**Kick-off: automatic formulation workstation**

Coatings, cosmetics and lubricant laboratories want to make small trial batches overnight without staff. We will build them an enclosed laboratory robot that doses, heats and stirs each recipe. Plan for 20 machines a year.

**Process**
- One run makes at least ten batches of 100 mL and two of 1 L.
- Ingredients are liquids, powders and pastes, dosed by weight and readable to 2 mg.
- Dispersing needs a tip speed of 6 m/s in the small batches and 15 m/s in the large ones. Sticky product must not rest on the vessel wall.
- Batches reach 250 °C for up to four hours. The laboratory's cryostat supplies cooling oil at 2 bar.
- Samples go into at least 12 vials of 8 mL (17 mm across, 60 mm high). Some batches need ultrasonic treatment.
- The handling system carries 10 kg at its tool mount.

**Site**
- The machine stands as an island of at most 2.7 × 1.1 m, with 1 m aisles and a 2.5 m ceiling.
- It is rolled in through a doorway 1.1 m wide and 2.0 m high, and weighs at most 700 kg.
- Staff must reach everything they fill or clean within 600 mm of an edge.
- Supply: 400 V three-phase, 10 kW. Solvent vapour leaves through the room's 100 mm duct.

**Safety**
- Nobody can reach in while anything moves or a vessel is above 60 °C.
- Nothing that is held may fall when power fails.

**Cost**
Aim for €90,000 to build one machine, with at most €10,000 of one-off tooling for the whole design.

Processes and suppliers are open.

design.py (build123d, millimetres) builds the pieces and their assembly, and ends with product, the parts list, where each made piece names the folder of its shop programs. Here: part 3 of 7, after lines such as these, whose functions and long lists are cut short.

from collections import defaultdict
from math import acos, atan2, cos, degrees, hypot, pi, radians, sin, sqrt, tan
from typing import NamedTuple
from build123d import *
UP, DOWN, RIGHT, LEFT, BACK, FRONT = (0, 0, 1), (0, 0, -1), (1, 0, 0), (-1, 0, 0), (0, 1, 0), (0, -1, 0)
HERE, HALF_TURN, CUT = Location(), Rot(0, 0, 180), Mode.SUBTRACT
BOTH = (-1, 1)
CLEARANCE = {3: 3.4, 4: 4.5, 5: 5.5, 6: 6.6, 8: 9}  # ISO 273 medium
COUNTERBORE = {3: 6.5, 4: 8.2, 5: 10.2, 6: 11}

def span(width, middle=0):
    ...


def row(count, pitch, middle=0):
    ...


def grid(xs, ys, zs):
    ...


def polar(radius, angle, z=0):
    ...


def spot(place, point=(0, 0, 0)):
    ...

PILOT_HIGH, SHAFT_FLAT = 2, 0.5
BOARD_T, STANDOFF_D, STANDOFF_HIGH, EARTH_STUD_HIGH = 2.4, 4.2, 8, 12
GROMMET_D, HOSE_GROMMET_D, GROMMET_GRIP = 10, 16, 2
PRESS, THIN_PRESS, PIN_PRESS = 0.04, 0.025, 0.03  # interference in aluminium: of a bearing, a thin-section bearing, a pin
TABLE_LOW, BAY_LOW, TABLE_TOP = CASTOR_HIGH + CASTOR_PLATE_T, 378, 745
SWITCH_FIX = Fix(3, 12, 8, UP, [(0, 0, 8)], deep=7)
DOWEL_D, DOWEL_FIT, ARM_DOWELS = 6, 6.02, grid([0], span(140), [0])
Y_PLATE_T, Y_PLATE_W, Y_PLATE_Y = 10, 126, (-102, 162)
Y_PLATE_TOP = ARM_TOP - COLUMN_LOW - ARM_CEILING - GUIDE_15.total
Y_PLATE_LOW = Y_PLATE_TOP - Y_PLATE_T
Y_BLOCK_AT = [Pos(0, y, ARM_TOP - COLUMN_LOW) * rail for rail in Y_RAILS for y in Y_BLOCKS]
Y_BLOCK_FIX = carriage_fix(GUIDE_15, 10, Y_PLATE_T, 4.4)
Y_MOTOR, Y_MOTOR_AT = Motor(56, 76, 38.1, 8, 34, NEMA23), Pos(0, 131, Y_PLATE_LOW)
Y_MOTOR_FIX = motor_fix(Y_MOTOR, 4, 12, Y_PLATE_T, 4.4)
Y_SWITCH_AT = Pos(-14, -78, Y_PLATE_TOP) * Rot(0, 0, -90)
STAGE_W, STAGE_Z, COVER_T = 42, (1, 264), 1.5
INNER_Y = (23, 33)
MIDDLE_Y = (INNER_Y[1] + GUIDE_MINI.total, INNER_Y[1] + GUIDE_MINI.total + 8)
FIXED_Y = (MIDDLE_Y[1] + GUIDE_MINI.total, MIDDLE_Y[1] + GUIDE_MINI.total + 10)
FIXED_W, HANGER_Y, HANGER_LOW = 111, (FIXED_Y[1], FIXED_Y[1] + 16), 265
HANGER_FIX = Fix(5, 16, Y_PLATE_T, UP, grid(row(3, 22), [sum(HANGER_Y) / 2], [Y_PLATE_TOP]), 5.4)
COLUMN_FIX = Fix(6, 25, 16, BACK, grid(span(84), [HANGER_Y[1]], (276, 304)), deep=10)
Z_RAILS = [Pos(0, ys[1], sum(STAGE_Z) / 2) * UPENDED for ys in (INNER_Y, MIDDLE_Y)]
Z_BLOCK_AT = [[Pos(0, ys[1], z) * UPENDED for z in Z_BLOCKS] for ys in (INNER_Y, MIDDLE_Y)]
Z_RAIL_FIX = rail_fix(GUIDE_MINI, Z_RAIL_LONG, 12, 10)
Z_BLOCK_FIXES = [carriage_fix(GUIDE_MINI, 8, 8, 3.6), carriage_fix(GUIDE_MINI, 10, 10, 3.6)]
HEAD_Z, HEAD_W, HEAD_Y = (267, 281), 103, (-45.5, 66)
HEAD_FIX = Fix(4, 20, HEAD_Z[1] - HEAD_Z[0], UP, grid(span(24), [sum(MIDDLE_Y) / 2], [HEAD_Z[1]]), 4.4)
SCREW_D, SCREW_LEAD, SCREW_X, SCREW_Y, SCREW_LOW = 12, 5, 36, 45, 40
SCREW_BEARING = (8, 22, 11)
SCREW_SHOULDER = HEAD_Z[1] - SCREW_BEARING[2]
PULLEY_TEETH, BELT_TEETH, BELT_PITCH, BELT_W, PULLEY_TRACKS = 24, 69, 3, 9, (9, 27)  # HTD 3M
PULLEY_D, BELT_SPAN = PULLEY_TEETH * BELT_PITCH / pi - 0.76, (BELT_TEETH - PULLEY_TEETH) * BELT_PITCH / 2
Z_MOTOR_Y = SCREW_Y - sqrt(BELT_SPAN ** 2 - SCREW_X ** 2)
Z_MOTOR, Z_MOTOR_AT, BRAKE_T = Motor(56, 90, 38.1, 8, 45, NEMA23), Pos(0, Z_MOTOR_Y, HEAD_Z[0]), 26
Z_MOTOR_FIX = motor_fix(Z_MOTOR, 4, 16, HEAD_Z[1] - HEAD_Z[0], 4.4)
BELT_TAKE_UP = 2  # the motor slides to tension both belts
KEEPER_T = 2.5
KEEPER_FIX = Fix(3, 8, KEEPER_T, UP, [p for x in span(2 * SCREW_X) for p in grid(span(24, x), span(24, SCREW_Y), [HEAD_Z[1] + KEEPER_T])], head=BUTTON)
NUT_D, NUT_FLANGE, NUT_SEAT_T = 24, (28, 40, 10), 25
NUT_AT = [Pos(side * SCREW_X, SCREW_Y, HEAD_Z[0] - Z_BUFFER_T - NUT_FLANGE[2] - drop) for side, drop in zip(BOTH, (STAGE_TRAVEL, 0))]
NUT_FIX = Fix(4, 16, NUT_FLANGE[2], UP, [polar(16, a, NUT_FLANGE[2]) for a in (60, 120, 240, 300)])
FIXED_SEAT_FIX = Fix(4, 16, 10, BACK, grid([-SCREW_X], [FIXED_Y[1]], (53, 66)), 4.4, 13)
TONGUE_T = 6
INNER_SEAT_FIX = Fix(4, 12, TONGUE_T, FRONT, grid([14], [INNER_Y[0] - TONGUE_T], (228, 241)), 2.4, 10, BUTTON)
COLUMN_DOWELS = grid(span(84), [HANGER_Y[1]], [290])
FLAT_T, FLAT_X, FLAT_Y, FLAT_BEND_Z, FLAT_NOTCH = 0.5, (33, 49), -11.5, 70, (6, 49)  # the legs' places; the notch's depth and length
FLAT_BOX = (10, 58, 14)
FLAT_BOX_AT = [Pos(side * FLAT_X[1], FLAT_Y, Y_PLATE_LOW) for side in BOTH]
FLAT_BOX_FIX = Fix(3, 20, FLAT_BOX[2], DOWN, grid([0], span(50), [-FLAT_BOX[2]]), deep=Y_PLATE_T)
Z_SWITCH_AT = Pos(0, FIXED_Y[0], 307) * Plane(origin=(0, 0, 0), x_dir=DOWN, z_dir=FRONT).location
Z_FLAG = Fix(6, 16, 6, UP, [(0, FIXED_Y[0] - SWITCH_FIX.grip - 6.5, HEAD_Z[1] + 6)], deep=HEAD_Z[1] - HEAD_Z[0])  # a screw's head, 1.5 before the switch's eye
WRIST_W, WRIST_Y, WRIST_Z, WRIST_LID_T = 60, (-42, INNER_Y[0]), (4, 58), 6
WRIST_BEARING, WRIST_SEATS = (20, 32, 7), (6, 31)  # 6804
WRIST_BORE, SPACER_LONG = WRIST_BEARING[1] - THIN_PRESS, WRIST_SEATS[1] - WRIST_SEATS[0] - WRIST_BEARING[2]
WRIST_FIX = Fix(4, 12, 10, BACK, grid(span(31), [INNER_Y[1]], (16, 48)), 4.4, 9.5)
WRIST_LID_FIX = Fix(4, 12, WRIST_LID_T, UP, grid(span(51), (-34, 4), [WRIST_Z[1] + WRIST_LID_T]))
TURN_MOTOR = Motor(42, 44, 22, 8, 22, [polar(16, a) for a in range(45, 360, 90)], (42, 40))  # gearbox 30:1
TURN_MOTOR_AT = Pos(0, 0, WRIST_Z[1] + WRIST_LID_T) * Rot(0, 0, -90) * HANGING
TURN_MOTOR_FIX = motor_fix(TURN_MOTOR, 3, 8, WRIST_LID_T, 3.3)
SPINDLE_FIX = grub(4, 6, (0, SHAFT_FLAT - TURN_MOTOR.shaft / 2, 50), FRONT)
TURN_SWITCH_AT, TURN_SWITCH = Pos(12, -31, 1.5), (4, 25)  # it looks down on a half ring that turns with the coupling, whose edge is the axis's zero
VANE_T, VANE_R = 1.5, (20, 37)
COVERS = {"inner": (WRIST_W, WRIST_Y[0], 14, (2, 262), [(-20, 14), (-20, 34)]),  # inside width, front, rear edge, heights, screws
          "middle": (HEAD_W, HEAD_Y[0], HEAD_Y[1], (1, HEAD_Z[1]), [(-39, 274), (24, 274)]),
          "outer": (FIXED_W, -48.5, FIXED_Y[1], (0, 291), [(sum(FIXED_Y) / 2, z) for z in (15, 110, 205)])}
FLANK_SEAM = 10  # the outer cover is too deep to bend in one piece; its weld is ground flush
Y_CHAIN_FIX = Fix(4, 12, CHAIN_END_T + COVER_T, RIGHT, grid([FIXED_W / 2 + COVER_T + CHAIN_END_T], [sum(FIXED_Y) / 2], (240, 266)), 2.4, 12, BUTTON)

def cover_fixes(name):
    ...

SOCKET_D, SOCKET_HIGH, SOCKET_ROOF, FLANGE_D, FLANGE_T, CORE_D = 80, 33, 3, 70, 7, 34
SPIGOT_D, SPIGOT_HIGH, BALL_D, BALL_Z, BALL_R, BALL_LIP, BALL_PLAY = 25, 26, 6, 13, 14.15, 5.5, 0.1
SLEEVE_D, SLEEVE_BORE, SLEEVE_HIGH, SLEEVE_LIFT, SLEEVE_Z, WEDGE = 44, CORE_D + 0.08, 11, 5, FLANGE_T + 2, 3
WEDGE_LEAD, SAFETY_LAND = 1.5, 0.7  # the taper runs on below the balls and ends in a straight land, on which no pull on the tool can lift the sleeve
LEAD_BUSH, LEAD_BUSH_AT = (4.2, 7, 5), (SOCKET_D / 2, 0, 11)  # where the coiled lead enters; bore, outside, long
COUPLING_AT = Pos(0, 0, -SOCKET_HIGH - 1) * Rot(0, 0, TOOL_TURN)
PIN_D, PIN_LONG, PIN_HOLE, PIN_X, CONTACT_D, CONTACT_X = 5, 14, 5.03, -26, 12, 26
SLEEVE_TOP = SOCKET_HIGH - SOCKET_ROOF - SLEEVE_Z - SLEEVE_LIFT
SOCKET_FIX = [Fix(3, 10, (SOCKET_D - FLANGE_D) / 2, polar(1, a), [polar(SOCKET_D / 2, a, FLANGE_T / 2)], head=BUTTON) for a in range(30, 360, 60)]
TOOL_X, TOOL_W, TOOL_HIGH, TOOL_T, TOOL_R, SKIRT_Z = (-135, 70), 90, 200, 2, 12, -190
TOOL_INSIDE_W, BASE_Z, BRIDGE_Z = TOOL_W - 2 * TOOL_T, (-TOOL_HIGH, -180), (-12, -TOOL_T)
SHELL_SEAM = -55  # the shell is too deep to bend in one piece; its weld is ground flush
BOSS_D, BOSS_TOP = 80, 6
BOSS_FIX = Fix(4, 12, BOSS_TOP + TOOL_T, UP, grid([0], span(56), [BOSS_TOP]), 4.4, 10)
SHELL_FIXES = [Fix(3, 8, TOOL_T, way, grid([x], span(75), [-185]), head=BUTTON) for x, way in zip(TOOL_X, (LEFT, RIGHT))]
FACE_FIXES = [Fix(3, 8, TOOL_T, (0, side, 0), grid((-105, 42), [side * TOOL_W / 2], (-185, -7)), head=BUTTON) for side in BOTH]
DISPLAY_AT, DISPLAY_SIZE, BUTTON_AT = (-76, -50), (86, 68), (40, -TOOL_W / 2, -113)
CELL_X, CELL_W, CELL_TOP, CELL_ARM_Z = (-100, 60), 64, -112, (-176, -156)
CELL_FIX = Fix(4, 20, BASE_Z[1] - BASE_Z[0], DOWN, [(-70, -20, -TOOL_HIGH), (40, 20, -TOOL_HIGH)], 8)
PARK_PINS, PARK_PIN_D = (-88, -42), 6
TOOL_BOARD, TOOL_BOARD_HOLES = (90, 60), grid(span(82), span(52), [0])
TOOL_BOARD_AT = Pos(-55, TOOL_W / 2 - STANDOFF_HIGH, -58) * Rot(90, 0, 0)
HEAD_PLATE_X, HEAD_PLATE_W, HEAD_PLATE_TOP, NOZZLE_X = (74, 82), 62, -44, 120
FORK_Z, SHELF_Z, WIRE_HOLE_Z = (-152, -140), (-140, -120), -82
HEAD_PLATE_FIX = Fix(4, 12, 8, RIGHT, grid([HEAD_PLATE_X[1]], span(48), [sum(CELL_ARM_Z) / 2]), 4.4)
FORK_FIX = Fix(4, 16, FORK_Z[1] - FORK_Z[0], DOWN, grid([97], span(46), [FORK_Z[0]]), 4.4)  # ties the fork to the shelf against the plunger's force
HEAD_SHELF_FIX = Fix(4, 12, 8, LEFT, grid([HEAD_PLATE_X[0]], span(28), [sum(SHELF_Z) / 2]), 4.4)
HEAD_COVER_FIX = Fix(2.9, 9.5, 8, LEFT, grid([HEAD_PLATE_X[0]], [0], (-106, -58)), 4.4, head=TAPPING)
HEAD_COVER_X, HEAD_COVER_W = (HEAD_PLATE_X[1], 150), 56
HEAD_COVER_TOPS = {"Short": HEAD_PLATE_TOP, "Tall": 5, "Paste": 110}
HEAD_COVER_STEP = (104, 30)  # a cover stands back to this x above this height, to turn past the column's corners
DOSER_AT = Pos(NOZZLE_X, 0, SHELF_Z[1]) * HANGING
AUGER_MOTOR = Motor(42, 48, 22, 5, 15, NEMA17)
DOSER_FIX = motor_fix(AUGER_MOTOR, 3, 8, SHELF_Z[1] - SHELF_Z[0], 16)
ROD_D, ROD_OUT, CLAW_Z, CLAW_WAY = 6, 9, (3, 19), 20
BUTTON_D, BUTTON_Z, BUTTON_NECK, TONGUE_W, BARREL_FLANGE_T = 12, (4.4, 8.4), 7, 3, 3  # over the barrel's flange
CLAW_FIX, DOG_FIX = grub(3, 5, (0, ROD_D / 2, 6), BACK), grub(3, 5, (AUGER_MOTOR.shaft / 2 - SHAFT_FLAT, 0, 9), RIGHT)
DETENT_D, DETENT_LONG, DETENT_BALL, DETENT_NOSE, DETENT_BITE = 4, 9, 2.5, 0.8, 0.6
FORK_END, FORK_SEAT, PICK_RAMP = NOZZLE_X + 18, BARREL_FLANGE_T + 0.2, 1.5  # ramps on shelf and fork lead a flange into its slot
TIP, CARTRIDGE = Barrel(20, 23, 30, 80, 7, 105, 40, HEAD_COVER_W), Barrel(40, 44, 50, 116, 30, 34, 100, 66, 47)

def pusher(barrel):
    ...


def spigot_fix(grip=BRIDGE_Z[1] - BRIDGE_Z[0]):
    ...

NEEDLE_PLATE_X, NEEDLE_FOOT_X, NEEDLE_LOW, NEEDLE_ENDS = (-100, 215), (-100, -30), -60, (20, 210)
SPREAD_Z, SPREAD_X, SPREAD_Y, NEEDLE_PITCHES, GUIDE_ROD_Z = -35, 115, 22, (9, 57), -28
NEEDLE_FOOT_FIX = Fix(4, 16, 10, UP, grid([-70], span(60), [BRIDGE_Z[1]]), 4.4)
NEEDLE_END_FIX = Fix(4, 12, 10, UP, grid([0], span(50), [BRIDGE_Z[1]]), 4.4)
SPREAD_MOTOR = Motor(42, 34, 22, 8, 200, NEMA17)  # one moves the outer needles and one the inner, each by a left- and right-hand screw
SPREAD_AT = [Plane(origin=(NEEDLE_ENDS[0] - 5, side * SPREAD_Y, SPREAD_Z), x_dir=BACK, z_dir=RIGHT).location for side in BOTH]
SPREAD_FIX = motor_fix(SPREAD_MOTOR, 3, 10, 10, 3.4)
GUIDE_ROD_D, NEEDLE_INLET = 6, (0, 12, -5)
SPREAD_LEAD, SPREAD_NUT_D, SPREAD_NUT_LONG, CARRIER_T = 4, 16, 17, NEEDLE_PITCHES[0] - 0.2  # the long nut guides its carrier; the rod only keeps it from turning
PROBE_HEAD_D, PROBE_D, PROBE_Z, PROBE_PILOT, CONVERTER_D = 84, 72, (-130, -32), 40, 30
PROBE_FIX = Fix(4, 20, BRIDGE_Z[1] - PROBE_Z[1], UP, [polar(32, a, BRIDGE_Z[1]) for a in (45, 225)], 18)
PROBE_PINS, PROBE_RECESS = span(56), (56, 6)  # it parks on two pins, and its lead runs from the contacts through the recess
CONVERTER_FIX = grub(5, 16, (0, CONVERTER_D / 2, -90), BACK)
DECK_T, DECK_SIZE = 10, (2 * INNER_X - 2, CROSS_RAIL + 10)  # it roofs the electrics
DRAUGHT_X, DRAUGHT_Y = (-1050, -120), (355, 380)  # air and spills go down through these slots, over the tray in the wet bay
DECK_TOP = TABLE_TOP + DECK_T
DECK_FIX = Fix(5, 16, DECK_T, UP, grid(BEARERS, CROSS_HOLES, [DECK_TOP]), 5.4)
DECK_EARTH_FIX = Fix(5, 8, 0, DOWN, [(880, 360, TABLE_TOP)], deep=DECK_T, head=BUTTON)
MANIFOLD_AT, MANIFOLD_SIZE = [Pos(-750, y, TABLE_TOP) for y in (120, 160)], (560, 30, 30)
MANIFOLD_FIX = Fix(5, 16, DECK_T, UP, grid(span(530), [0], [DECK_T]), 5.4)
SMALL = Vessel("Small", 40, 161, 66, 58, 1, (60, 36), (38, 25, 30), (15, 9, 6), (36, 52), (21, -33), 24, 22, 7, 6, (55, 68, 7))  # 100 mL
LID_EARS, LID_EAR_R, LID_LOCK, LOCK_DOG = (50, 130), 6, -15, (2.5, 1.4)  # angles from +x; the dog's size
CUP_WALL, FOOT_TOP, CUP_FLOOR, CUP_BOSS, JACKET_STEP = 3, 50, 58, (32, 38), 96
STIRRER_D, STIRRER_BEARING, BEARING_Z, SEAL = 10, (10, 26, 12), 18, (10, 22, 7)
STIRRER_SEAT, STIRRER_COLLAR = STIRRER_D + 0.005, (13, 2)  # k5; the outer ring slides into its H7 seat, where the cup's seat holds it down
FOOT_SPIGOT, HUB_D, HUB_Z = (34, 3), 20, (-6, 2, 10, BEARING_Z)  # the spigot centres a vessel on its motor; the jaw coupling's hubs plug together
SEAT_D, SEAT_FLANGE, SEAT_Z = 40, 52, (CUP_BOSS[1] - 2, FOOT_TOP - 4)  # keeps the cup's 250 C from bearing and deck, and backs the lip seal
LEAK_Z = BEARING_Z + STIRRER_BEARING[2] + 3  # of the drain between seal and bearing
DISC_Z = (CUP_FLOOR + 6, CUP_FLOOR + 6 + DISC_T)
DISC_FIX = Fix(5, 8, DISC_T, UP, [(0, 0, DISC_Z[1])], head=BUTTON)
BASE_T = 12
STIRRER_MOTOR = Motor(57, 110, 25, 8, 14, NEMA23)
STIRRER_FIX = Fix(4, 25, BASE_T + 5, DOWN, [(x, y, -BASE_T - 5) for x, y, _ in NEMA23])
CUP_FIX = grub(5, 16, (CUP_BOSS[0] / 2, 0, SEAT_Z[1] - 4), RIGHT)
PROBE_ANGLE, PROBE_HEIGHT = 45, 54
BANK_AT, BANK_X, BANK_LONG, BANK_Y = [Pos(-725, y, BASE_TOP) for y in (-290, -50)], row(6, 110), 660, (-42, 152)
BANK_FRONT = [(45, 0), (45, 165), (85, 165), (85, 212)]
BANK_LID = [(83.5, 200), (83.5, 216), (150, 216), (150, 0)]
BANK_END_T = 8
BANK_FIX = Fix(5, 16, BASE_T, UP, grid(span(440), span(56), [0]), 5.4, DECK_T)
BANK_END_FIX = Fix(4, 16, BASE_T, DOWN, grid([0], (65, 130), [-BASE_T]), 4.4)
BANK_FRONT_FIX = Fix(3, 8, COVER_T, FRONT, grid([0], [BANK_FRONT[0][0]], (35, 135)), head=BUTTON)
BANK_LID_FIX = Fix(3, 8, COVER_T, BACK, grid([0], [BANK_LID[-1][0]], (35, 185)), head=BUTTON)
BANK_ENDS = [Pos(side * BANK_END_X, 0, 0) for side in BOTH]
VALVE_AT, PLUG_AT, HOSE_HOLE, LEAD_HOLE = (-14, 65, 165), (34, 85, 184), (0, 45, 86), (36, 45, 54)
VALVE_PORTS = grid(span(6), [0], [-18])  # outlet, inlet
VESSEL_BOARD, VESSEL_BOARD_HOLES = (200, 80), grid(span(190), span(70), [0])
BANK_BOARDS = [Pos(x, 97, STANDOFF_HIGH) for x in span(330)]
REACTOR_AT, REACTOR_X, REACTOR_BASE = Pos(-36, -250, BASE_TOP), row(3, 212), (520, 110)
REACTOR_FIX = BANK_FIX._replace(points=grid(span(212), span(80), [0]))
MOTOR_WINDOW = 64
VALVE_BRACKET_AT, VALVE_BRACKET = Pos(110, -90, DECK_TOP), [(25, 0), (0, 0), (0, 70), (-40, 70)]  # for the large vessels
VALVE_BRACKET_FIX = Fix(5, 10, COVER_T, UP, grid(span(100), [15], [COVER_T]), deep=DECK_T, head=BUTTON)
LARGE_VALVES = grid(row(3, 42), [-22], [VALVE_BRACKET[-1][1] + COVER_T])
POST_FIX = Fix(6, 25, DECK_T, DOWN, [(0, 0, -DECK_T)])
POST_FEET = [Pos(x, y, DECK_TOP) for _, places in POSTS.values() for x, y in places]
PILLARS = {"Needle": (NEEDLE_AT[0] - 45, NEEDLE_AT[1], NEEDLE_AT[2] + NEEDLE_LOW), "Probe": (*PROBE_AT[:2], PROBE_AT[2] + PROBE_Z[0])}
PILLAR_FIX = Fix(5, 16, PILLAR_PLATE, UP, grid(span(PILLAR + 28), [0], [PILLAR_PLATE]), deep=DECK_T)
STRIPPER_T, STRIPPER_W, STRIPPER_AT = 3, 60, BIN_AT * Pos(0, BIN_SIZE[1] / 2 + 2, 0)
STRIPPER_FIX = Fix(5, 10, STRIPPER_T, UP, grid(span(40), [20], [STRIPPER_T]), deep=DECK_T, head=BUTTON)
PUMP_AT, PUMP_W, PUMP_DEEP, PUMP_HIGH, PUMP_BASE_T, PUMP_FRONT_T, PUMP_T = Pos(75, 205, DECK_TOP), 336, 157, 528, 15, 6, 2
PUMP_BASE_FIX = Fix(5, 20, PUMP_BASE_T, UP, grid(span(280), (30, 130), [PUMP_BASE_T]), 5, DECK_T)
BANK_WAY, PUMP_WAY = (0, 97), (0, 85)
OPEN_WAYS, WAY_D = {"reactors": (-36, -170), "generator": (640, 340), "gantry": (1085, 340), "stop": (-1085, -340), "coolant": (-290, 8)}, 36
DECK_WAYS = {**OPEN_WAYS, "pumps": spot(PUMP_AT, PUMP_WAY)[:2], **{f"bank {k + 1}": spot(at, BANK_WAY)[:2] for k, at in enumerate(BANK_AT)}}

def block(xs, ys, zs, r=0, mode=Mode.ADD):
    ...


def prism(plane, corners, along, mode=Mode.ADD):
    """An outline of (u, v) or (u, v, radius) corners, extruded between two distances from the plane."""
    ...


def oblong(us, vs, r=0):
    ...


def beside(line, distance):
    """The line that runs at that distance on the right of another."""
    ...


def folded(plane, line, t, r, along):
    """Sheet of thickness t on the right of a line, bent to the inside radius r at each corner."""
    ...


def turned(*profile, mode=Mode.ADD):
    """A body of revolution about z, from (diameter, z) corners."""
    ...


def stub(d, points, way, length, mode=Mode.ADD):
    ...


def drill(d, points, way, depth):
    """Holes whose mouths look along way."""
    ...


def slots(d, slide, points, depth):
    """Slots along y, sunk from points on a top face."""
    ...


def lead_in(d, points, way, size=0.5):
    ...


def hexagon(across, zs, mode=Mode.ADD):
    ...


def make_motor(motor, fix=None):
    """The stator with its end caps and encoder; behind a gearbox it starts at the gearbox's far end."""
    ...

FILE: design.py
def make_y_plate():
    with BuildPart() as plate:
        block(span(Y_PLATE_W), Y_PLATE_Y, (Y_PLATE_LOW, Y_PLATE_TOP), 4)
        for fix in (Y_BLOCK_FIX.at(*Y_BLOCK_AT), HANGER_FIX, Y_MOTOR_FIX.at(Y_MOTOR_AT)):
            fix.clear()
        drill(Y_MOTOR.pilot + 0.1, [spot(Y_MOTOR_AT)], DOWN, Y_PLATE_T)
        SWITCH_FIX._replace(deep=Y_PLATE_T).at(Y_SWITCH_AT).tap()
        FLAT_BOX_FIX.at(*FLAT_BOX_AT).tap()
        drill(18, grid(span(2 * SCREW_X), [SCREW_Y], [Y_PLATE_TOP]), UP, Y_PLATE_T)  # over the ball screws' ends
    return plate.part


def make_column_hanger():
    with BuildPart() as hanger:
        block(span(FIXED_W), HANGER_Y, (HANGER_LOW, Y_PLATE_LOW))
        HANGER_FIX.tap()
        COLUMN_FIX.clear()
        drill(DOWEL_D - PIN_PRESS, COLUMN_DOWELS, BACK, COLUMN_FIX.grip)
    return hanger.part


def make_flat_box():
    wide, long, high = FLAT_BOX
    with BuildPart() as box:
        block(span(wide), span(long), (-high, 0), 2)
        FLAT_BOX_FIX.clear()
    return box.part


# Z and rotary axes


def make_fixed_plate():
    with BuildPart() as plate:
        block(span(FIXED_W), FIXED_Y, (STAGE_Z[0], Y_PLATE_LOW))
        for fix in (Z_BLOCK_FIXES[1].at(*Z_BLOCK_AT[1]), FIXED_SEAT_FIX):
            fix.clear()
        for fix in (COLUMN_FIX, Y_CHAIN_FIX, SWITCH_FIX._replace(deep=10).at(Z_SWITCH_AT), *cover_fixes("outer")):
            fix.tap()
        drill(DOWEL_FIT, [(x, FIXED_Y[1], z) for x, _, z in COLUMN_DOWELS], BACK, FIXED_Y[1] - FIXED_Y[0])
    return plate.part


def make_middle_plate():
    with BuildPart() as plate:
        block(span(STAGE_W), MIDDLE_Y, (STAGE_Z[0], HEAD_Z[0]))
        Z_BLOCK_FIXES[0].at(*Z_BLOCK_AT[0]).clear()
        Z_RAIL_FIX.at(Z_RAILS[1]).tap()
        HEAD_FIX.tap()
    return plate.part


def make_inner_plate():
    with BuildPart() as plate:
        block(span(STAGE_W), INNER_Y, STAGE_Z)
        WRIST_FIX.clear()
        Z_RAIL_FIX.at(Z_RAILS[0]).tap()
        INNER_SEAT_FIX.tap()
    return plate.part

def make_stage_head():
    seats = grid(span(2 * SCREW_X), [SCREW_Y], [HEAD_Z[1]])
    with BuildPart() as head:
        block(span(HEAD_W), HEAD_Y, HEAD_Z, 3)
        drill(SCREW_BEARING[1] - 3, seats, UP, HEAD_Z[1] - HEAD_Z[0])
        drill(SCREW_BEARING[1], seats, UP, SCREW_BEARING[2])
        lead_in(SCREW_BEARING[1], seats, UP)
        slots(Z_MOTOR.pilot + 0.1, BELT_TAKE_UP, [(0, Z_MOTOR_Y, HEAD_Z[1])], Z_MOTOR_FIX.grip)
        for d, depth in ((CLEARANCE[4], Z_MOTOR_FIX.grip), (COUNTERBORE[4], Z_MOTOR_FIX.sink)):
            slots(d, BELT_TAKE_UP, Z_MOTOR_FIX.at(Z_MOTOR_AT).points, depth)
        for x in span(HEAD_W):
            block(span(2 * FLAT_NOTCH[0], x), span(FLAT_NOTCH[1], FLAT_Y), HEAD_Z, 3.2, CUT)
        HEAD_FIX.clear()
        for fix in (KEEPER_FIX, Z_FLAG, *cover_fixes("middle")):
            fix.tap()
    return head.part


def make_bearing_keeper():
    with BuildPart() as keeper:
        block(span(HEAD_W), (28, HEAD_Y[1]), (HEAD_Z[1], HEAD_Z[1] + KEEPER_T), 3)
        Z_FLAG.clear()
        drill(SCREW_BEARING[1] - 4, grid(span(2 * SCREW_X), [SCREW_Y], [HEAD_Z[1]]), DOWN, KEEPER_T)
        KEEPER_FIX.clear()
    return keeper.part


def nut_seat_bore(place):
    drill(NUT_D + 0.1, [spot(place)], UP, NUT_SEAT_T)
    lead_in(NUT_D + 0.1, [spot(place)], UP, 0.3)
    NUT_FIX.at(place).tap()


def make_fixed_nut_seat():
    x, y, z = spot(NUT_AT[0])
    with BuildPart() as seat:
        block(span(NUT_FLANGE[0], x), (y - NUT_FLANGE[1] / 2, FIXED_Y[0]), (z - NUT_SEAT_T, z), 2)
        nut_seat_bore(NUT_AT[0])
        FIXED_SEAT_FIX.tap()
    return seat.part


def make_inner_nut_seat():
    x, y, z = spot(NUT_AT[1])
    x0, x1, front = x - NUT_FLANGE[0] / 2, x + NUT_FLANGE[0] / 2, INNER_Y[0] - TONGUE_T
    with BuildPart() as seat:
        prism(Plane.XY, [(8, front), (x1, front, 2), (x1, y + 20, 2), (x0, y + 20, 2), (x0, INNER_Y[1], 4), (x0 + 4, INNER_Y[0], 3.2), (8, INNER_Y[0])], (z - NUT_SEAT_T, z))
        nut_seat_bore(NUT_AT[1])
        INNER_SEAT_FIX.clear()
    return seat.part


def make_ball_screw():
    top = HEAD_Z[1] + 37
    with BuildPart() as screw:
        turned((0, SCREW_LOW), (SCREW_D, SCREW_LOW), (SCREW_D, SCREW_SHOULDER), (SCREW_BEARING[0], SCREW_SHOULDER), (SCREW_BEARING[0], top), (0, top))
        block((4 - SHAFT_FLAT, 5), span(8), span(10, HEAD_Z[1] + 18), mode=CUT)
    return screw.part


def make_ball_nut():
    with BuildPart() as nut:
        stub(NUT_FLANGE[1], [(0, 0, 0)], UP, NUT_FLANGE[2])
        block(span(NUT_FLANGE[0]), span(NUT_FLANGE[1]), (0, NUT_FLANGE[2]), mode=Mode.INTERSECT)
        stub(NUT_D, [(0, 0, 0)], DOWN, NUT_SEAT_T)
        drill(SCREW_D + 0.1, [(0, 0, NUT_FLANGE[2])], UP, NUT_SEAT_T + NUT_FLANGE[2])
        NUT_FIX.clear()
    return nut.part


def make_pulley():
    """Two tracks, drawn to the tips of their teeth."""
    rims = [p for z in PULLEY_TRACKS for p in ((27, z - 6), (27, z - 5), (PULLEY_D, z - 5), (PULLEY_D, z + 5), (27, z + 5), (27, z + 6), (20, z + 6), (20, z + 12))][:-2]
    with BuildPart() as pulley:
        turned((8, 0), (11, 0), (11, 3), *rims, (8, PULLEY_TRACKS[1] + 6))
        drill(4, [(10, 0, 18)], RIGHT, 10)
    return pulley.part


def make_belt():
    """Drawn from its land outward."""
    with BuildPart() as belt:
        with BuildSketch() as loop:
            with Locations((BELT_SPAN / 2, 0)):
                SlotCenterToCenter(BELT_SPAN, PULLEY_D + 2.4)
                SlotCenterToCenter(BELT_SPAN, PULLEY_D, mode=CUT)
        extrude(loop.sketch, BELT_W / 2, both=True)
    return belt.part


def make_brake():
    with BuildPart() as brake:
        stub(54, [(0, 0, -Z_MOTOR.length)], DOWN, BRAKE_T)
    return brake.part


def make_cover(name):
    wide, front, rear, zs, _ = COVERS[name]
    with BuildPart() as cover:
        folded(Plane.XY, [(-wide / 2, FLANK_SEAM if name == "outer" else rear), (-wide / 2, front), (wide / 2, front), (wide / 2, rear)], COVER_T, COVER_T, zs)
        for fix in (cover_fixes(name)[1], Y_CHAIN_FIX) if name == "outer" else cover_fixes(name):
            fix.clear()
    return cover.part


def make_cover_flank():
    wide, _, rear, zs, _ = COVERS["outer"]
    with BuildPart() as flank:
        block((-wide / 2 - COVER_T, -wide / 2), (FLANK_SEAM, rear), zs)
        cover_fixes("outer")[0].clear()
    return flank.part


def make_wrist():
    _, outside, high = WRIST_BEARING
    seat_top = WRIST_SEATS[1] + high
    with BuildPart() as wrist:
        block(span(WRIST_W), WRIST_Y, WRIST_Z, 3)
        drill(outside - 3, [(0, 0, WRIST_Z[1])], UP, WRIST_Z[1] - WRIST_Z[0])
        drill(WRIST_BORE, [(0, 0, seat_top)], UP, seat_top - WRIST_SEATS[0])
        drill(outside + 4, [(0, 0, WRIST_Z[1])], UP, WRIST_Z[1] - seat_top)
        lead_in(WRIST_BORE, [(0, 0, seat_top)], UP)
        drill(5.5, [(0, WRIST_Y[0], SPINDLE_FIX.points[0][2])], FRONT, -WRIST_Y[0])  # for the key
        drill(TURN_SWITCH[0] + 0.1, [(*spot(TURN_SWITCH_AT)[:2], WRIST_Z[1])], UP, WRIST_Z[1] - WRIST_Z[0])
        drill(6.5, [(*spot(TURN_SWITCH_AT)[:2], WRIST_Z[1])], UP, 30)
        for fix in (WRIST_FIX, WRIST_LID_FIX, *cover_fixes("inner")):
            fix.tap()
    return wrist.part


def make_wrist_lid():
    with BuildPart() as lid:
        block(span(WRIST_W), WRIST_Y, (WRIST_Z[1], WRIST_Z[1] + WRIST_LID_T), 3)
        drill(TURN_MOTOR.pilot + 0.1, [spot(TURN_MOTOR_AT)], UP, WRIST_LID_T)
        drill(5.5, [(*spot(TURN_SWITCH_AT)[:2], WRIST_Z[1])], DOWN, WRIST_LID_T)  # for the switch's lead
        WRIST_LID_FIX.clear()
        TURN_MOTOR_FIX.at(TURN_MOTOR_AT).clear()
    return lid.part


def make_turn_switch():
    with BuildPart() as switch:
        stub(TURN_SWITCH[0], [(0, 0, 0)], UP, TURN_SWITCH[1])
    return switch.part


def make_turn_vane():
    with BuildPart() as vane:
        with BuildSketch() as half_ring:
            Circle(VANE_R[1])
            Circle(VANE_R[0], mode=CUT)
            Rectangle(2 * VANE_R[1], VANE_R[1], align=(Align.CENTER, Align.MAX), mode=CUT)
        extrude(half_ring.sketch, VANE_T)
    return vane.part


# Tool coupling


def make_spindle():
    rise = -spot(COUPLING_AT)[2]
    shoulder, top, bore = rise + WRIST_SEATS[0], rise + WRIST_Z[1] - 2, SPIGOT_D + 0.04
    with BuildPart() as spindle:
        turned((bore + 1, 0), (FLANGE_D - 1, 0), (FLANGE_D, 0.5), (FLANGE_D, FLANGE_T), (CORE_D, FLANGE_T), (CORE_D, SOCKET_HIGH - 0.5), (CORE_D - 1, SOCKET_HIGH), (23.5, SOCKET_HIGH),
               (23.5, shoulder), (20, shoulder), (20, top - 11), (18.5, top - 10.25), (18.5, top - 0.5), (17.5, top), (8, top), (8, top - 17), (0, top - 17),
               (0, SPIGOT_HIGH + 1), (bore, SPIGOT_HIGH + 1), (bore, 0.5))
        for a in range(30, 360, 120):
            drill(BALL_D + BALL_PLAY, [polar(CORE_D / 2, a, BALL_Z + BALL_PLAY / 2)], polar(1, a), (CORE_D - SPIGOT_D) / 2 - 0.25)
            drill(BALL_LIP, [polar(CORE_D / 2, a, BALL_Z + BALL_PLAY / 2)], polar(1, a), CORE_D / 2 - 2)  # the lip keeps the ball in when no tool is on
        drill(PIN_HOLE, [(PIN_X, 0, 0)], DOWN, FLANGE_T)
        lead_in(PIN_HOLE, [(PIN_X, 0, 0)], DOWN)
        drill(CONTACT_D, [(CONTACT_X, 0, 0)], DOWN, FLANGE_T)
        for fix in SOCKET_FIX:
            drill(3, fix.under(fix.grip), fix.way, fix.thread_depth)
        lock = SPINDLE_FIX.inside(COUPLING_AT)
        drill(4, lock.points, lock.way, 9)
    return spindle.part


def sleeve_bore():
    """Guide, taper and safety land from the top down, as (diameter, z); the balls touch the taper."""
    ball, slope = BALL_Z - SLEEVE_Z, 2 * tan(radians(WEDGE))
    at_ball = 2 * BALL_R + BALL_D / cos(radians(WEDGE))
    land, land_top = at_ball + WEDGE_LEAD * slope, ball - WEDGE_LEAD
    return (SLEEVE_BORE, SLEEVE_HIGH), (SLEEVE_BORE, ball + (at_ball - SLEEVE_BORE) / slope), (land, land_top), (land, land_top - SAFETY_LAND)


def make_lock_sleeve():
    relief, top, bore = SPIGOT_D + 2 * BALL_D + 0.4, SLEEVE_TOP, sleeve_bore()
    land, land_low = bore[-1]
    with BuildPart() as sleeve:
        turned((relief, 0), (SLEEVE_D - 1, 0), (SLEEVE_D, 0.5), (SLEEVE_D, top - 0.5), (SLEEVE_D - 1, top), (40, top), (40, SLEEVE_HIGH + 0.6), (38.8, SLEEVE_HIGH),
               *bore, (relief, land_low - (relief - land) / 2))
    return sleeve.part


def make_lock_sensor():
    with BuildPart() as sensor:
        block(span(8), span(3), (0, 3))
    return sensor.part


def make_clocking_pin():
    """Relieved on the two sides that face the spigot and the rim."""
    with BuildPart() as pin:
        turned((0, 0), (PIN_D - 1, 0), (PIN_D, 0.8), (PIN_D, PIN_LONG - 4), (1.5, PIN_LONG), (0, PIN_LONG))
        for x in span(PIN_D + 1):
            block(span(2, x), span(PIN_D), (BOSS_TOP + 1, PIN_LONG), mode=CUT)
    return pin.part


def make_socket():
    with BuildPart() as socket:
        turned((FLANGE_D + 1.1, 0), (SOCKET_D - 1, 0), (SOCKET_D, 0.5), (SOCKET_D, SOCKET_HIGH - 2), (SOCKET_D - 4, SOCKET_HIGH), (CORE_D + 0.2, SOCKET_HIGH),
               (CORE_D + 0.2, SOCKET_HIGH - SOCKET_ROOF), (FLANGE_D + 0.1, SOCKET_HIGH - SOCKET_ROOF), (FLANGE_D + 0.1, 0.5))
        for fix in SOCKET_FIX:
            drill(CLEARANCE[3], fix.points, fix.way, 8)
        drill(LEAD_BUSH[1], [LEAD_BUSH_AT], RIGHT, 8)
    return socket.part


def make_ring_nut():
    with BuildPart() as nut:
        turned((20, 0), (23.5, 0), (23.5, 1), (28, 1), (28, 6), (20, 6))
        drill(3, [polar(14, a, 6) for a in range(0, 360, 90)], UP, 5)
    return nut.part


def make_ball():
    with BuildPart() as ball:
        Sphere(BALL_D / 2)
    return ball.part


# Tools


def make_boss():
    with BuildPart() as boss:
        turned((SPIGOT_D + 0.1, -TOOL_T), (BOSS_D, -TOOL_T), (BOSS_D, BOSS_TOP - 1), (BOSS_D - 2, BOSS_TOP), (SPIGOT_D + 1.1, BOSS_TOP), (SPIGOT_D + 0.1, BOSS_TOP - 0.5))
        BOSS_FIX.clear()
        drill(PIN_D - PIN_PRESS, [(PIN_X, 0, BOSS_TOP)], UP, BOSS_TOP + TOOL_T)
        drill(CONTACT_D, [(CONTACT_X, 0, BOSS_TOP)], UP, BOSS_TOP + TOOL_T)
    return boss.part


def make_spigot():
    """The groove's upper flank, at 45 degrees, lies on the balls."""
    groove, top, root = BOSS_TOP + BALL_Z, BOSS_TOP + SPIGOT_HIGH, 22
    flank, shoulder = (SPIGOT_D - root) / 2, groove + BALL_D / sqrt(2) - BALL_R + root / 2
    with BuildPart() as spigot:
        turned((0, -TOOL_T), (SPIGOT_D - 1, -TOOL_T), (SPIGOT_D, 0.5 - TOOL_T), (SPIGOT_D, shoulder - 3 - flank), (root, shoulder - 3), (root, shoulder),
               (SPIGOT_D, shoulder + flank), (SPIGOT_D, top - 5), (SPIGOT_D - 5, top), (0, top))
        spigot_fix().tap()
    return spigot.part


def boss_seat(grip=BRIDGE_Z[1] - BRIDGE_Z[0], depth=10):
    BOSS_FIX._replace(deep=depth).tap()
    spigot_fix(grip).clear()
    drill(7, [(CONTACT_X, 0, BRIDGE_Z[1])], UP, grip)  # for the contacts' lead


def park_holes(z, xs=PARK_PINS):
    drill(PARK_PIN_D + 0.2, grid(xs, [0], [z]), DOWN, 9)
    lead_in(PARK_PIN_D + 0.2, grid(xs, [0], [z]), DOWN, 1)


def make_tool_base():
    with BuildPart() as base:
        block((TOOL_X[0] + TOOL_T, TOOL_X[1] - TOOL_T), span(TOOL_INSIDE_W), BASE_Z)
        CELL_FIX.clear()
        park_holes(BASE_Z[0])
        for fix in (*SHELL_FIXES, *FACE_FIXES):
            fix.tap()
    return base.part


def make_tool_bridge():
    with BuildPart() as bridge:
        block((TOOL_X[0] + TOOL_R + 4, TOOL_X[1] - TOOL_R - 4), span(TOOL_INSIDE_W), BRIDGE_Z)
        boss_seat()
        for fix in FACE_FIXES:
            fix.tap()
    return bridge.part


def make_tool_heel():
    with BuildPart() as heel:
        folded(Plane.XZ, [(TOOL_X[0], SKIRT_Z), (TOOL_X[0], 0), (SHELL_SEAM, 0)], TOOL_T, TOOL_R, span(TOOL_INSIDE_W))
        SHELL_FIXES[0].clear()
    return heel.part


def make_tool_shell():
    with BuildPart() as shell:
        folded(Plane.XZ, [(SHELL_SEAM, 0), (TOOL_X[1], 0), (TOOL_X[1], SKIRT_Z)], TOOL_T, TOOL_R, span(TOOL_INSIDE_W))
        drill(BOSS_D + 0.6, [(0, 0, 0)], UP, TOOL_T)
        block((CELL_X[1], TOOL_X[1]), span(CELL_W), (SKIRT_Z, CELL_ARM_Z[1] + 3), mode=CUT)  # the cell's arm passes free
        drill(GROMMET_D, [(TOOL_X[1], 0, WIRE_HOLE_Z)], RIGHT, TOOL_T)
        SHELL_FIXES[1].clear()
    return shell.part


def make_tool_face(side):
    (x0, x1), r = TOOL_X, TOOL_R + TOOL_T
    with BuildPart() as face:
        prism(Plane.XZ, [(x0, SKIRT_Z), (x1, SKIRT_Z), (x1, 0, r), (x0, 0, r)], span(TOOL_T, side * (TOOL_T - TOOL_W) / 2))
        FACE_FIXES[side > 0].clear()
        if side < 0:
            prism(Plane.XZ, oblong(*[span(size - 5.6, at) for size, at in zip(DISPLAY_SIZE, DISPLAY_AT)], 1), (0, TOOL_W), CUT)
            drill(8.2, [BUTTON_AT], FRONT, TOOL_T)
        else:
            drill(STANDOFF_D, [spot(TOOL_BOARD_AT * Pos(0, 0, -STANDOFF_HIGH), p) for p in TOOL_BOARD_HOLES], BACK, TOOL_T)
    return face.part


def display_slab(border, depths, mode=Mode.ADD):
    prism(Plane.XZ.offset(TOOL_W / 2), oblong(*[span(size - 2 * border, at) for size, at in zip(DISPLAY_SIZE, DISPLAY_AT)], 1), depths, mode)


def make_display():
    with BuildPart() as display:
        display_slab(0, (0, 2))
        display_slab(3, (-10, 0))
        display_slab(6, (1, 2), CUT)
    return display.part


def make_display_glass():
    with BuildPart() as glass:
        display_slab(6, (1, 2))
    return glass.part


def make_tare_button():
    with BuildPart() as button:
        turned((0, -11), (8, -11), (8, 0), (12, 0), (12, 2), (8, 2), (8, 4), (0, 4))
    return button.part


def make_weigh_cell():
    with BuildPart() as cell:
        block(CELL_X, span(CELL_W), (BASE_Z[1], CELL_TOP), 4)
        block((CELL_X[1] - 4, HEAD_PLATE_X[0]), span(CELL_W - 6), CELL_ARM_Z)
        CELL_FIX.tap()
        HEAD_PLATE_FIX.tap()
    return cell.part


def make_head_plate():
    with BuildPart() as plate:
        block(HEAD_PLATE_X, span(HEAD_PLATE_W), (CELL_ARM_Z[0], HEAD_PLATE_TOP))
        for fix in (HEAD_PLATE_FIX, HEAD_SHELF_FIX, HEAD_COVER_FIX):
            fix.clear()
        drill(7, [(HEAD_PLATE_X[1], 0, WIRE_HOLE_Z)], RIGHT, 8)
    return plate.part


def open_seat(d, zs):
    """A round seat on the nozzle's axis, open toward +x."""
    with BuildSketch(Plane.XY.offset(zs[0])) as seat:
        with Locations((NOZZLE_X + 25, 0)):
            SlotCenterToCenter(50, d)
    extrude(seat.sketch, zs[1] - zs[0], dir=UP, mode=CUT)


def make_fork(barrel, ramped=True):
    end, half, mouth, seat = FORK_END, barrel.fork / 2, barrel.outside / 2 + 0.15, (FORK_Z[1] - FORK_SEAT, FORK_Z[1])
    with BuildPart() as fork:
        prism(Plane.XY, [(HEAD_PLATE_X[1], -half), (end, -half, 3), (end, half, 3), (HEAD_PLATE_X[1], half)], FORK_Z)
        open_seat(2 * mouth, FORK_Z)
        if barrel.flats:
            block((NOZZLE_X - barrel.flange / 2 - 0.3, end + 20), span(barrel.flats + 0.4), seat, 16, CUT)
        else:
            open_seat(barrel.flange + 0.6, seat)
        prism(Plane.XY, [(end - 6, -mouth), (end, -mouth - 1.5), (end, mouth + 1.5), (end - 6, mouth)], FORK_Z, CUT)  # lead-in
        if ramped:
            size = FORK_SEAT + PICK_RAMP
            prism(Plane.XZ, [(end, FORK_Z[1] - size), (end, FORK_Z[1]), (end - size, FORK_Z[1])], span(barrel.fork), CUT)
        FORK_FIX.clear()
        for (x, _, z), way in barrel.detents:
            drill(DETENT_D, [(x, way[1] * half, z)], way, half)
    return fork.part


def make_head_shelf(ramped=True):
    end, low = HEAD_COVER_X[1], SHELF_Z[0]
    with BuildPart() as shelf:
        prism(Plane.XY, [(x, y, 5 * (x > NOZZLE_X)) for x, y, _ in oblong(HEAD_COVER_X, span(HEAD_COVER_W))], SHELF_Z)
        drill(AUGER_MOTOR.pilot + 0.1, [spot(DOSER_AT)], UP, 10)
        open_seat(CLAW_WAY, (SHELF_Z[0], SHELF_Z[1] - 10))
        if ramped:
            prism(Plane.XZ, [(end, low + PICK_RAMP), (end, low), (end - PICK_RAMP, low)], span(HEAD_COVER_W), CUT)
        DOSER_FIX.at(DOSER_AT).clear()
        HEAD_SHELF_FIX.tap()
        FORK_FIX.tap()
    return shelf.part


def make_head_cover(kind):
    top, wall, (rear, front), (back, step) = HEAD_COVER_TOPS[kind], 2.5, HEAD_COVER_X, HEAD_COVER_STEP
    storeys = [(rear, 7, min(top, step))] + [(back, wall, top)] * (top > step)  # rear face, its wall, top
    with BuildPart() as cover:
        for face, _, z in storeys:
            prism(Plane.XY, [(x, y, 5 * (x > NOZZLE_X)) for x, y, _ in oblong((face, front), span(HEAD_COVER_W))], (SHELF_Z[1], z))
        for face, thick, z in storeys:
            block((face + thick, front - wall), span(HEAD_COVER_W - 2 * wall), (SHELF_Z[1], z - wall), wall, CUT)
        drill(2.3, HEAD_COVER_FIX.under(HEAD_COVER_FIX.grip), LEFT, 7)
        drill(7, [(rear, 0, WIRE_HOLE_Z)], LEFT, 7)
    return cover.part


def make_pusher(barrel):
    motor = pusher(barrel)
    with BuildPart() as case:
        add(make_motor(motor, DOSER_FIX))
        drill(ROD_D + 0.1, [(0, 0, 0)], UP, motor.length - 5)
    return case.part


def make_pusher_rod(barrel):
    inside = 5.1 - pusher(barrel).length
    with BuildPart() as rod:
        turned((0, inside), (ROD_D, inside), (ROD_D, ROD_OUT), (0, ROD_OUT))
    return rod.part


def make_claw():
    flange = SHELF_Z[1] - FORK_Z[1]
    near, far = flange - BUTTON_Z[1] - 0.2, flange - BUTTON_Z[0] + 0.2
    with BuildPart() as claw:
        block(span(10), span(17), CLAW_Z)
        prism(Plane.YZ, oblong(span(BUTTON_D + 1.6), (near, far), 2.15), span(10), CUT)
        block(span(10), span(BUTTON_NECK + 0.4), (far - 1, CLAW_Z[1]), mode=CUT)
        drill(ROD_D + 0.1, [(0, 0, CLAW_Z[0])], DOWN, ROD_OUT - CLAW_Z[0])
        drill(3, [(0, 10, CLAW_FIX.points[0][2])], BACK, 10)
    return claw.part


def make_auger_dog():
    with BuildPart() as dog:
        block(span(14), span(14), (CLAW_Z[0], CLAW_Z[1] + 0.6))
        prism(Plane.YZ, oblong(span(TONGUE_W + 0.5), (AUGER_MOTOR.reach - 1.5, CLAW_Z[1] + 5), 1.7), span(14), CUT)
        drill(AUGER_MOTOR.shaft + 0.1, [(0, 0, CLAW_Z[0])], DOWN, 17)
        drill(3, DOG_FIX.points, RIGHT, 7)
    return dog.part


def make_piston(barrel):
    """At the top of its stroke; the barrel's flange lies on z = 0."""
    d, face, (low, top) = barrel.bore - 0.06, 2.5 - barrel.long + barrel.stroke, BUTTON_Z
    with BuildPart() as piston:
        turned((0, face), (d, face), (d, face + 10), (14, face + 10), (14, 0.8), (BUTTON_NECK, 0.8), (BUTTON_NECK, low), (BUTTON_D - 1.6, low), (BUTTON_D, low + 0.8),
               (BUTTON_D, top - 0.8), (BUTTON_D - 1.6, top), (0, top))
    return piston.part


def make_barrel(barrel, outlet=2, lid=False):
    """A tip, cartridge or powder container; its flange's top lies on z = 0."""
    b, end = barrel, -barrel.long - barrel.nose
    with BuildPart() as tip:
        turned((b.bore, 0), (b.flange, 0), (b.flange, -BARREL_FLANGE_T), (b.outside, -BARREL_FLANGE_T), (b.outside, -b.long), (b.neck, -b.long), (b.neck, -b.long - 3),
               (outlet + 2, end), (outlet, end), (outlet, end + 4), (b.neck - 3, -b.long - 2), (b.neck - 3, 2 - b.long), (b.bore, 2 - b.long))
        if b.flats:
            for y in span(b.flats + 4):
                block(span(b.flange), span(4, y), (-BARREL_FLANGE_T, 0), mode=CUT)
        if lid:
            turned((4.1, -3.1), (b.outside - 1, -3.1), (b.outside - 1, -5), (4.1, -5))  # snap-in lid that carries the auger
    return tip.part


def make_auger():
    """Drawn to the outside of its flight."""
    end = -CARTRIDGE.long - CARTRIDGE.nose
    with BuildPart() as auger:
        turned((0, 0), (14, 0), (14, -3), (4, -3), (4, -5.1), (8, -5.1), (4, -8), (4, end + 40), (5.8, end + 38), (5.8, end), (0, end))
        block(span(12), span(TONGUE_W), (0, 4.6))
    return auger.part


def make_ball_plunger():
    with BuildPart() as plunger:
        stub(DETENT_D, [(0, 0, 0)], UP, DETENT_LONG)
        with Locations((0, 0, DETENT_BALL / 2 - DETENT_NOSE)):
            Sphere(DETENT_BALL / 2)
        block(span(0.6), span(DETENT_D), (DETENT_LONG - 0.7, DETENT_LONG), mode=CUT)
    return plunger.part


def make_needle_plate():
    with BuildPart() as plate:
        block(NEEDLE_PLATE_X, span(TOOL_W), BRIDGE_Z, 6)
        boss_seat()
        NEEDLE_FOOT_FIX.clear()
        NEEDLE_END_FIX.at(*[Pos(x, 0, 0) for x in NEEDLE_ENDS]).clear()
    return plate.part


def make_needle_foot():
    with BuildPart() as foot:
        block(NEEDLE_FOOT_X, span(TOOL_W), (NEEDLE_LOW, BRIDGE_Z[0]), 6)
        NEEDLE_FOOT_FIX.tap()
        park_holes(NEEDLE_LOW)
    return foot.part


def make_needle_end():
    with BuildPart() as end:
        block(span(10), span(TOOL_W - 2), (NEEDLE_LOW, BRIDGE_Z[0]))
        drill(SPREAD_MOTOR.pilot + 0.1, grid([5], span(2 * SPREAD_Y), [SPREAD_Z]), RIGHT, 10)
        drill(GUIDE_ROD_D - PIN_PRESS, [(5, 0, GUIDE_ROD_Z)], RIGHT, 10)
        SPREAD_FIX.at(*[Pos(-NEEDLE_ENDS[0], 0, 0) * at for at in SPREAD_AT]).clear()
        NEEDLE_END_FIX.tap()
    return end.part


def make_spread_screw():
    with BuildPart() as screw:
        stub(SPREAD_MOTOR.shaft, [(0, 0, -11.9)], UP, SPREAD_MOTOR.reach + 11.9)
    return screw.part


def make_needle_carrier():
    half = CARRIER_T / 2
    with BuildPart() as carrier:
        prism(Plane.YZ, oblong((-8, SPREAD_Y + 12), span(30, SPREAD_Z), 2), span(CARRIER_T))
        drill(SPREAD_NUT_D + 0.1, [(half, SPREAD_Y, SPREAD_Z)], RIGHT, CARRIER_T)
        drill(GUIDE_ROD_D + 0.2, [(half, 0, GUIDE_ROD_Z)], RIGHT, CARRIER_T)
        drill(5, [(0, 0, SPREAD_Z - 15)], DOWN, 13)
    return carrier.part


def make_needle():
    with BuildPart() as needle:
        turned((0, 10), (5, 10), (5, 0), (8, 0), (8, -180), (2, -186), (2, -250), (0, -250))
        stub(2.5, [NEEDLE_INLET], FRONT, NEEDLE_INLET[1])
        drill(1, [NEEDLE_INLET], BACK, NEEDLE_INLET[1])
        drill(1.2, [(0, 0, -250)], DOWN, 251 + NEEDLE_INLET[2])
    return needle.part


def make_probe_head():
    with BuildPart() as head:
        turned((0, PROBE_Z[1]), (PROBE_HEAD_D, PROBE_Z[1]), (PROBE_HEAD_D, BRIDGE_Z[1] - 1), (PROBE_HEAD_D - 2, BRIDGE_Z[1]), (0, BRIDGE_Z[1]))
        boss_seat(PROBE_FIX.grip, 16)
        PROBE_FIX.clear()
    return head.part


def make_probe_body():
    low, top = PROBE_Z
    with BuildPart() as body:
        turned((CONVERTER_D + 0.1, low - 8), (PROBE_PILOT - 3, low - 8), (PROBE_PILOT, low - 5), (PROBE_PILOT, low), (PROBE_D - 1, low), (PROBE_D, low + 0.5), (PROBE_D, top),
               (PROBE_RECESS[0], top), (PROBE_RECESS[0], top - PROBE_RECESS[1]), (CONVERTER_D + 0.1, top - PROBE_RECESS[1]))
        PROBE_FIX.tap()
        park_holes(low, PROBE_PINS)
        drill(5, [(0, PROBE_D / 2, CONVERTER_FIX.points[0][2])], BACK, PROBE_D / 2 - 5)
    return body.part


def make_converter():
    with BuildPart() as converter:
        turned((0, -40), (CONVERTER_D, -40), (CONVERTER_D, -150), (20, -160), (20, -200), (13, -215), (13, -290), (0, -290))
    return converter.part

# Deck and vessels


def make_deck():
    vessels = [spot(bank, (x, 0, 0))[:2] for bank in BANK_AT for x in BANK_X] + [spot(REACTOR_AT, (x, 0, 0))[:2] for x in REACTOR_X]
    with BuildPart() as deck:
        block(span(DECK_SIZE[0]), span(DECK_SIZE[1]), (TABLE_TOP, DECK_TOP), 6)
        for side in BOTH:
            block(DRAUGHT_X, [side * y for y in DRAUGHT_Y], (TABLE_TOP, DECK_TOP), 10, CUT)
        with BuildSketch(Plane.XY.offset(TABLE_TOP)):
            with Locations(*vessels):
                RectangleRounded(MOTOR_WINDOW, MOTOR_WINDOW, 7)
            with Locations(*DECK_WAYS.values()):
                Circle(WAY_D / 2)
        extrude(amount=DECK_T, mode=CUT)
        for fix in (DECK_FIX, MANIFOLD_FIX.at(*MANIFOLD_AT), POST_FIX.at(*POST_FEET)):
            fix.clear()
        for fix in (BANK_FIX.at(*BANK_AT), REACTOR_FIX.at(REACTOR_AT), PUMP_BASE_FIX.at(PUMP_AT), VALVE_BRACKET_FIX.at(VALVE_BRACKET_AT), STRIPPER_FIX.at(STRIPPER_AT), DECK_EARTH_FIX,
                    PILLAR_FIX.at(*[Pos(x, y, DECK_TOP) for x, y, _ in PILLARS.values()])):
            fix.tap()
    return deck.part


def make_deck_bush():
    """Its raised rim keeps spills out of the service bay."""
    with BuildPart() as bush:
        turned((WAY_D - 6, -DECK_T - 2), (WAY_D + 2, -DECK_T - 2), (WAY_D + 2, -DECK_T), (WAY_D + 2 * PRESS, -DECK_T), (WAY_D + 2 * PRESS, 0), (WAY_D + 6, 0), (WAY_D + 2, 10), (WAY_D - 6, 10))
    return bush.part


def make_manifold():
    with BuildPart() as manifold:
        block(span(MANIFOLD_SIZE[0]), span(MANIFOLD_SIZE[1]), (-MANIFOLD_SIZE[2], 0), 2)
        stub(13, grid(row(15, 32), [0], [-MANIFOLD_SIZE[2]]), DOWN, 14)  # compression fittings
        stub(18, [(MANIFOLD_SIZE[0] / 2, 0, -MANIFOLD_SIZE[2] / 2)], RIGHT, 18)
        MANIFOLD_FIX.tap()
    return manifold.part


def vessel_places(xs):
    drill(STIRRER_MOTOR.pilot + 0.1, grid(xs, [0], [0]), UP, BASE_T)
    drill(FOOT_SPIGOT[0], grid(xs, [0], [0]), UP, FOOT_SPIGOT[1] + 1)
    STIRRER_FIX.at(*[Pos(x, 0, 0) for x in xs]).clear()


def make_bank_base():
    with BuildPart() as base:
        block(span(BANK_LONG + 6), BANK_Y, (-BASE_T, 0), 3)
        vessel_places(BANK_X)
        BANK_FIX.clear()
        BANK_END_FIX.at(*BANK_ENDS).clear()
        drill(3, [spot(board * Pos(0, 0, -STANDOFF_HIGH), p) for board in BANK_BOARDS for p in VESSEL_BOARD_HOLES], UP, BASE_T)
        drill(WAY_D, [(*BANK_WAY, 0)], UP, BASE_T)
    return base.part


def make_reactor_base():
    with BuildPart() as base:
        block(span(REACTOR_BASE[0]), span(REACTOR_BASE[1]), (-BASE_T, 0), 6)
        vessel_places(REACTOR_X)
        REACTOR_FIX.clear()
    return base.part


def make_bank_end():
    (front, _), (_, step), (riser, _), (rear, top) = beside(BANK_FRONT, COVER_T)[:3] + [beside(BANK_LID, COVER_T)[2]]
    with BuildPart() as end:
        prism(Plane.YZ, [(front, 0), (rear, 0), (rear, top, 2), (riser, top, 2), (riser, step, 3), (front, step, 2)], span(BANK_END_T))
        for fix in (BANK_END_FIX, BANK_FRONT_FIX, BANK_LID_FIX):
            fix.tap()
    return end.part


def make_bank_front():
    along = lambda point: [(x + point[0], *point[1:]) for x in BANK_X]
    with BuildPart() as front:
        folded(Plane.YZ, BANK_FRONT, COVER_T, COVER_T, span(BANK_LONG))
        drill(12.3, along(VALVE_AT), UP, COVER_T)
        drill(12.3, along(PLUG_AT), FRONT, COVER_T)
        drill(HOSE_GROMMET_D, along(HOSE_HOLE), FRONT, COVER_T)
        drill(GROMMET_D, along(LEAD_HOLE), FRONT, COVER_T)
        BANK_FRONT_FIX.at(*BANK_ENDS).clear()
    return front.part


def make_bank_lid():
    with BuildPart() as lid:
        folded(Plane.YZ, BANK_LID, COVER_T, COVER_T, span(BANK_LONG))
        BANK_LID_FIX.at(*BANK_ENDS).clear()
    return lid.part


def make_valve():
    with BuildPart() as valve:
        turned((0, -12), (12, -12), (12, 0), (30, 0), (30, 18), (28, 20), (14, 20), (14, 26), (20, 26), (20, 32), (0, 32))
        stub(3.5, VALVE_PORTS, UP, 6)
        drill(2, VALVE_PORTS, DOWN, 20)
    return valve.part


def make_valve_bracket():
    with BuildPart() as bracket:
        folded(Plane.YZ, VALVE_BRACKET, COVER_T, COVER_T, span(130))
        drill(12.3, LARGE_VALVES, UP, COVER_T)
        VALVE_BRACKET_FIX.clear()
    return bracket.part


def make_plug_socket():
    with BuildPart() as socket:
        turned((0, -12), (12, -12), (12, 0), (18, 0), (18, 8), (15, 12), (9, 12), (9, 3), (0, 3))
    return socket.part


def make_board_post():
    with BuildPart() as post:
        hexagon(5.5, (0, STANDOFF_HIGH))
        stub(3, [(0, 0, 0)], DOWN, 6)
        drill(3, [(0, 0, STANDOFF_HIGH)], UP, 6)
    return post.part


def make_vessel_foot():
    seat, shoulder, floor, (spigot, low) = STIRRER_BEARING[1], STIRRER_BEARING[1] - 4, SEAT_Z[0] - 0.5, FOOT_SPIGOT
    with BuildPart() as foot:
        turned((shoulder, -low), (spigot - 1, -low), (spigot - 0.02, 0.5 - low), (spigot - 0.02, 0), (76, 0), (76, 16), (SMALL.jacket, 16), (SMALL.jacket, SEAT_Z[1]), (SEAT_D + 1, SEAT_Z[1]),
               (SEAT_D, SEAT_Z[1] - 0.5), (SEAT_D, floor), (seat + 1, floor), (seat, floor - 0.5), (seat, BEARING_Z), (shoulder, BEARING_Z))
        STIRRER_FIX.tap()
        drill(5, [(SMALL.jacket / 2, 0, CUP_FIX.points[0][2])], RIGHT, 20)
        drill(3.3, [(-SMALL.jacket / 2, 0, LEAK_Z)], LEFT, 25)
    return foot.part


def make_cup_seat():
    bore, outside, (low, under), skirt, bearing = CUP_BOSS[0] + 0.15, SEAT_D + 2 * PRESS, SEAT_Z, STIRRER_BEARING[1] - 0.2, BEARING_Z + STIRRER_BEARING[2]
    with BuildPart() as seat:
        turned((bore, CUP_BOSS[1] - 0.2), (SEAL[1] - 4, CUP_BOSS[1] - 0.2), (SEAL[1] - 4, bearing + 1), (SEAL[1], bearing), (skirt, bearing), (skirt, low), (SEAT_D - 1, low), (outside, low + 0.5),
               (outside, under), (SEAT_FLANGE, under), (SEAT_FLANGE, FOOT_TOP), (bore + 1, FOOT_TOP), (bore, FOOT_TOP - 0.5))
        drill(6.5, [(outside / 2, 0, CUP_FIX.points[0][2])], RIGHT, 8)
        drill(2.6, [(-skirt / 2, 0, LEAK_Z)], LEFT, 6)
    return seat.part


def make_cup(v):
    boss, low = CUP_BOSS
    with BuildPart() as cup:
        turned((SEAL[1] + 1, low), (boss - 1, low), (boss, low + 0.5), (boss, FOOT_TOP), (v.jacket, FOOT_TOP), (v.jacket, CUP_FLOOR), (v.cup, CUP_FLOOR), (v.cup, v.rim - 0.5), (v.cup - 1, v.rim),
               (v.bore + 1, v.rim), (v.bore, v.rim - 0.5), (v.bore, CUP_FLOOR), (STIRRER_D + 0.5, CUP_FLOOR), (STIRRER_D + 0.5, low + SEAL[2]), (SEAL[1], low + SEAL[2]), (SEAL[1], low + 0.5))
        drill(4, [polar(v.jacket / 2, PROBE_ANGLE, PROBE_HEIGHT)], polar(1, PROBE_ANGLE), 12)
        drill(LOCK_DOG[0] + 0.1, v.lock[:1], v.lock[1], LOCK_DOG[1] + 0.2)
    return cup.part


def make_jacket(v):
    with BuildPart() as jacket:
        turned((v.jacket - 8, CUP_FLOOR), (v.jacket, CUP_FLOOR), (v.jacket, JACKET_STEP), (v.collar, JACKET_STEP), (v.collar, v.seat), (v.cup + 0.1, v.seat), (v.cup + 0.1, v.seat - 8),
               (v.collar - 8, v.seat - 8), (v.collar - 8, JACKET_STEP - 4), (v.jacket - 8, JACKET_STEP - 4))
        for point, way in v.nipples:
            drill(5, [point], way, 6)
    return jacket.part


def make_nipple():
    """A compression fitting with its union nut."""
    with BuildPart() as nipple:
        turned((0, -3.5), (5, -3.5), (5, 0), (6.5, 0), (6.5, 11), (0, 11))
        for zs in ((0, 3), (4.5, 10.5)):
            hexagon(8, zs)
        drill(2.5, [(0, 0, 11)], UP, 14.5)
    return nipple.part


def make_temperature_probe():
    with BuildPart() as probe:
        turned((0, -8), (4, -8), (4, 0), (7, 0), (7, 4), (4, 4), (4, 9), (0, 9))
    return probe.part


def make_stirrer_shaft():
    low, collar, (wide, high) = HUB_Z[2], BEARING_Z + STIRRER_BEARING[2], STIRRER_COLLAR
    with BuildPart() as shaft:
        turned((0, low), (STIRRER_D - 1, low), (STIRRER_SEAT, low + 0.5), (STIRRER_SEAT, collar), (wide, collar), (wide, collar + high), (STIRRER_SEAT, collar + high),
               (STIRRER_SEAT, DISC_Z[0] - 1), (STIRRER_D - 0.8, DISC_Z[0]), (0, DISC_Z[0]))
        DISC_FIX.tap()
    return shaft.part
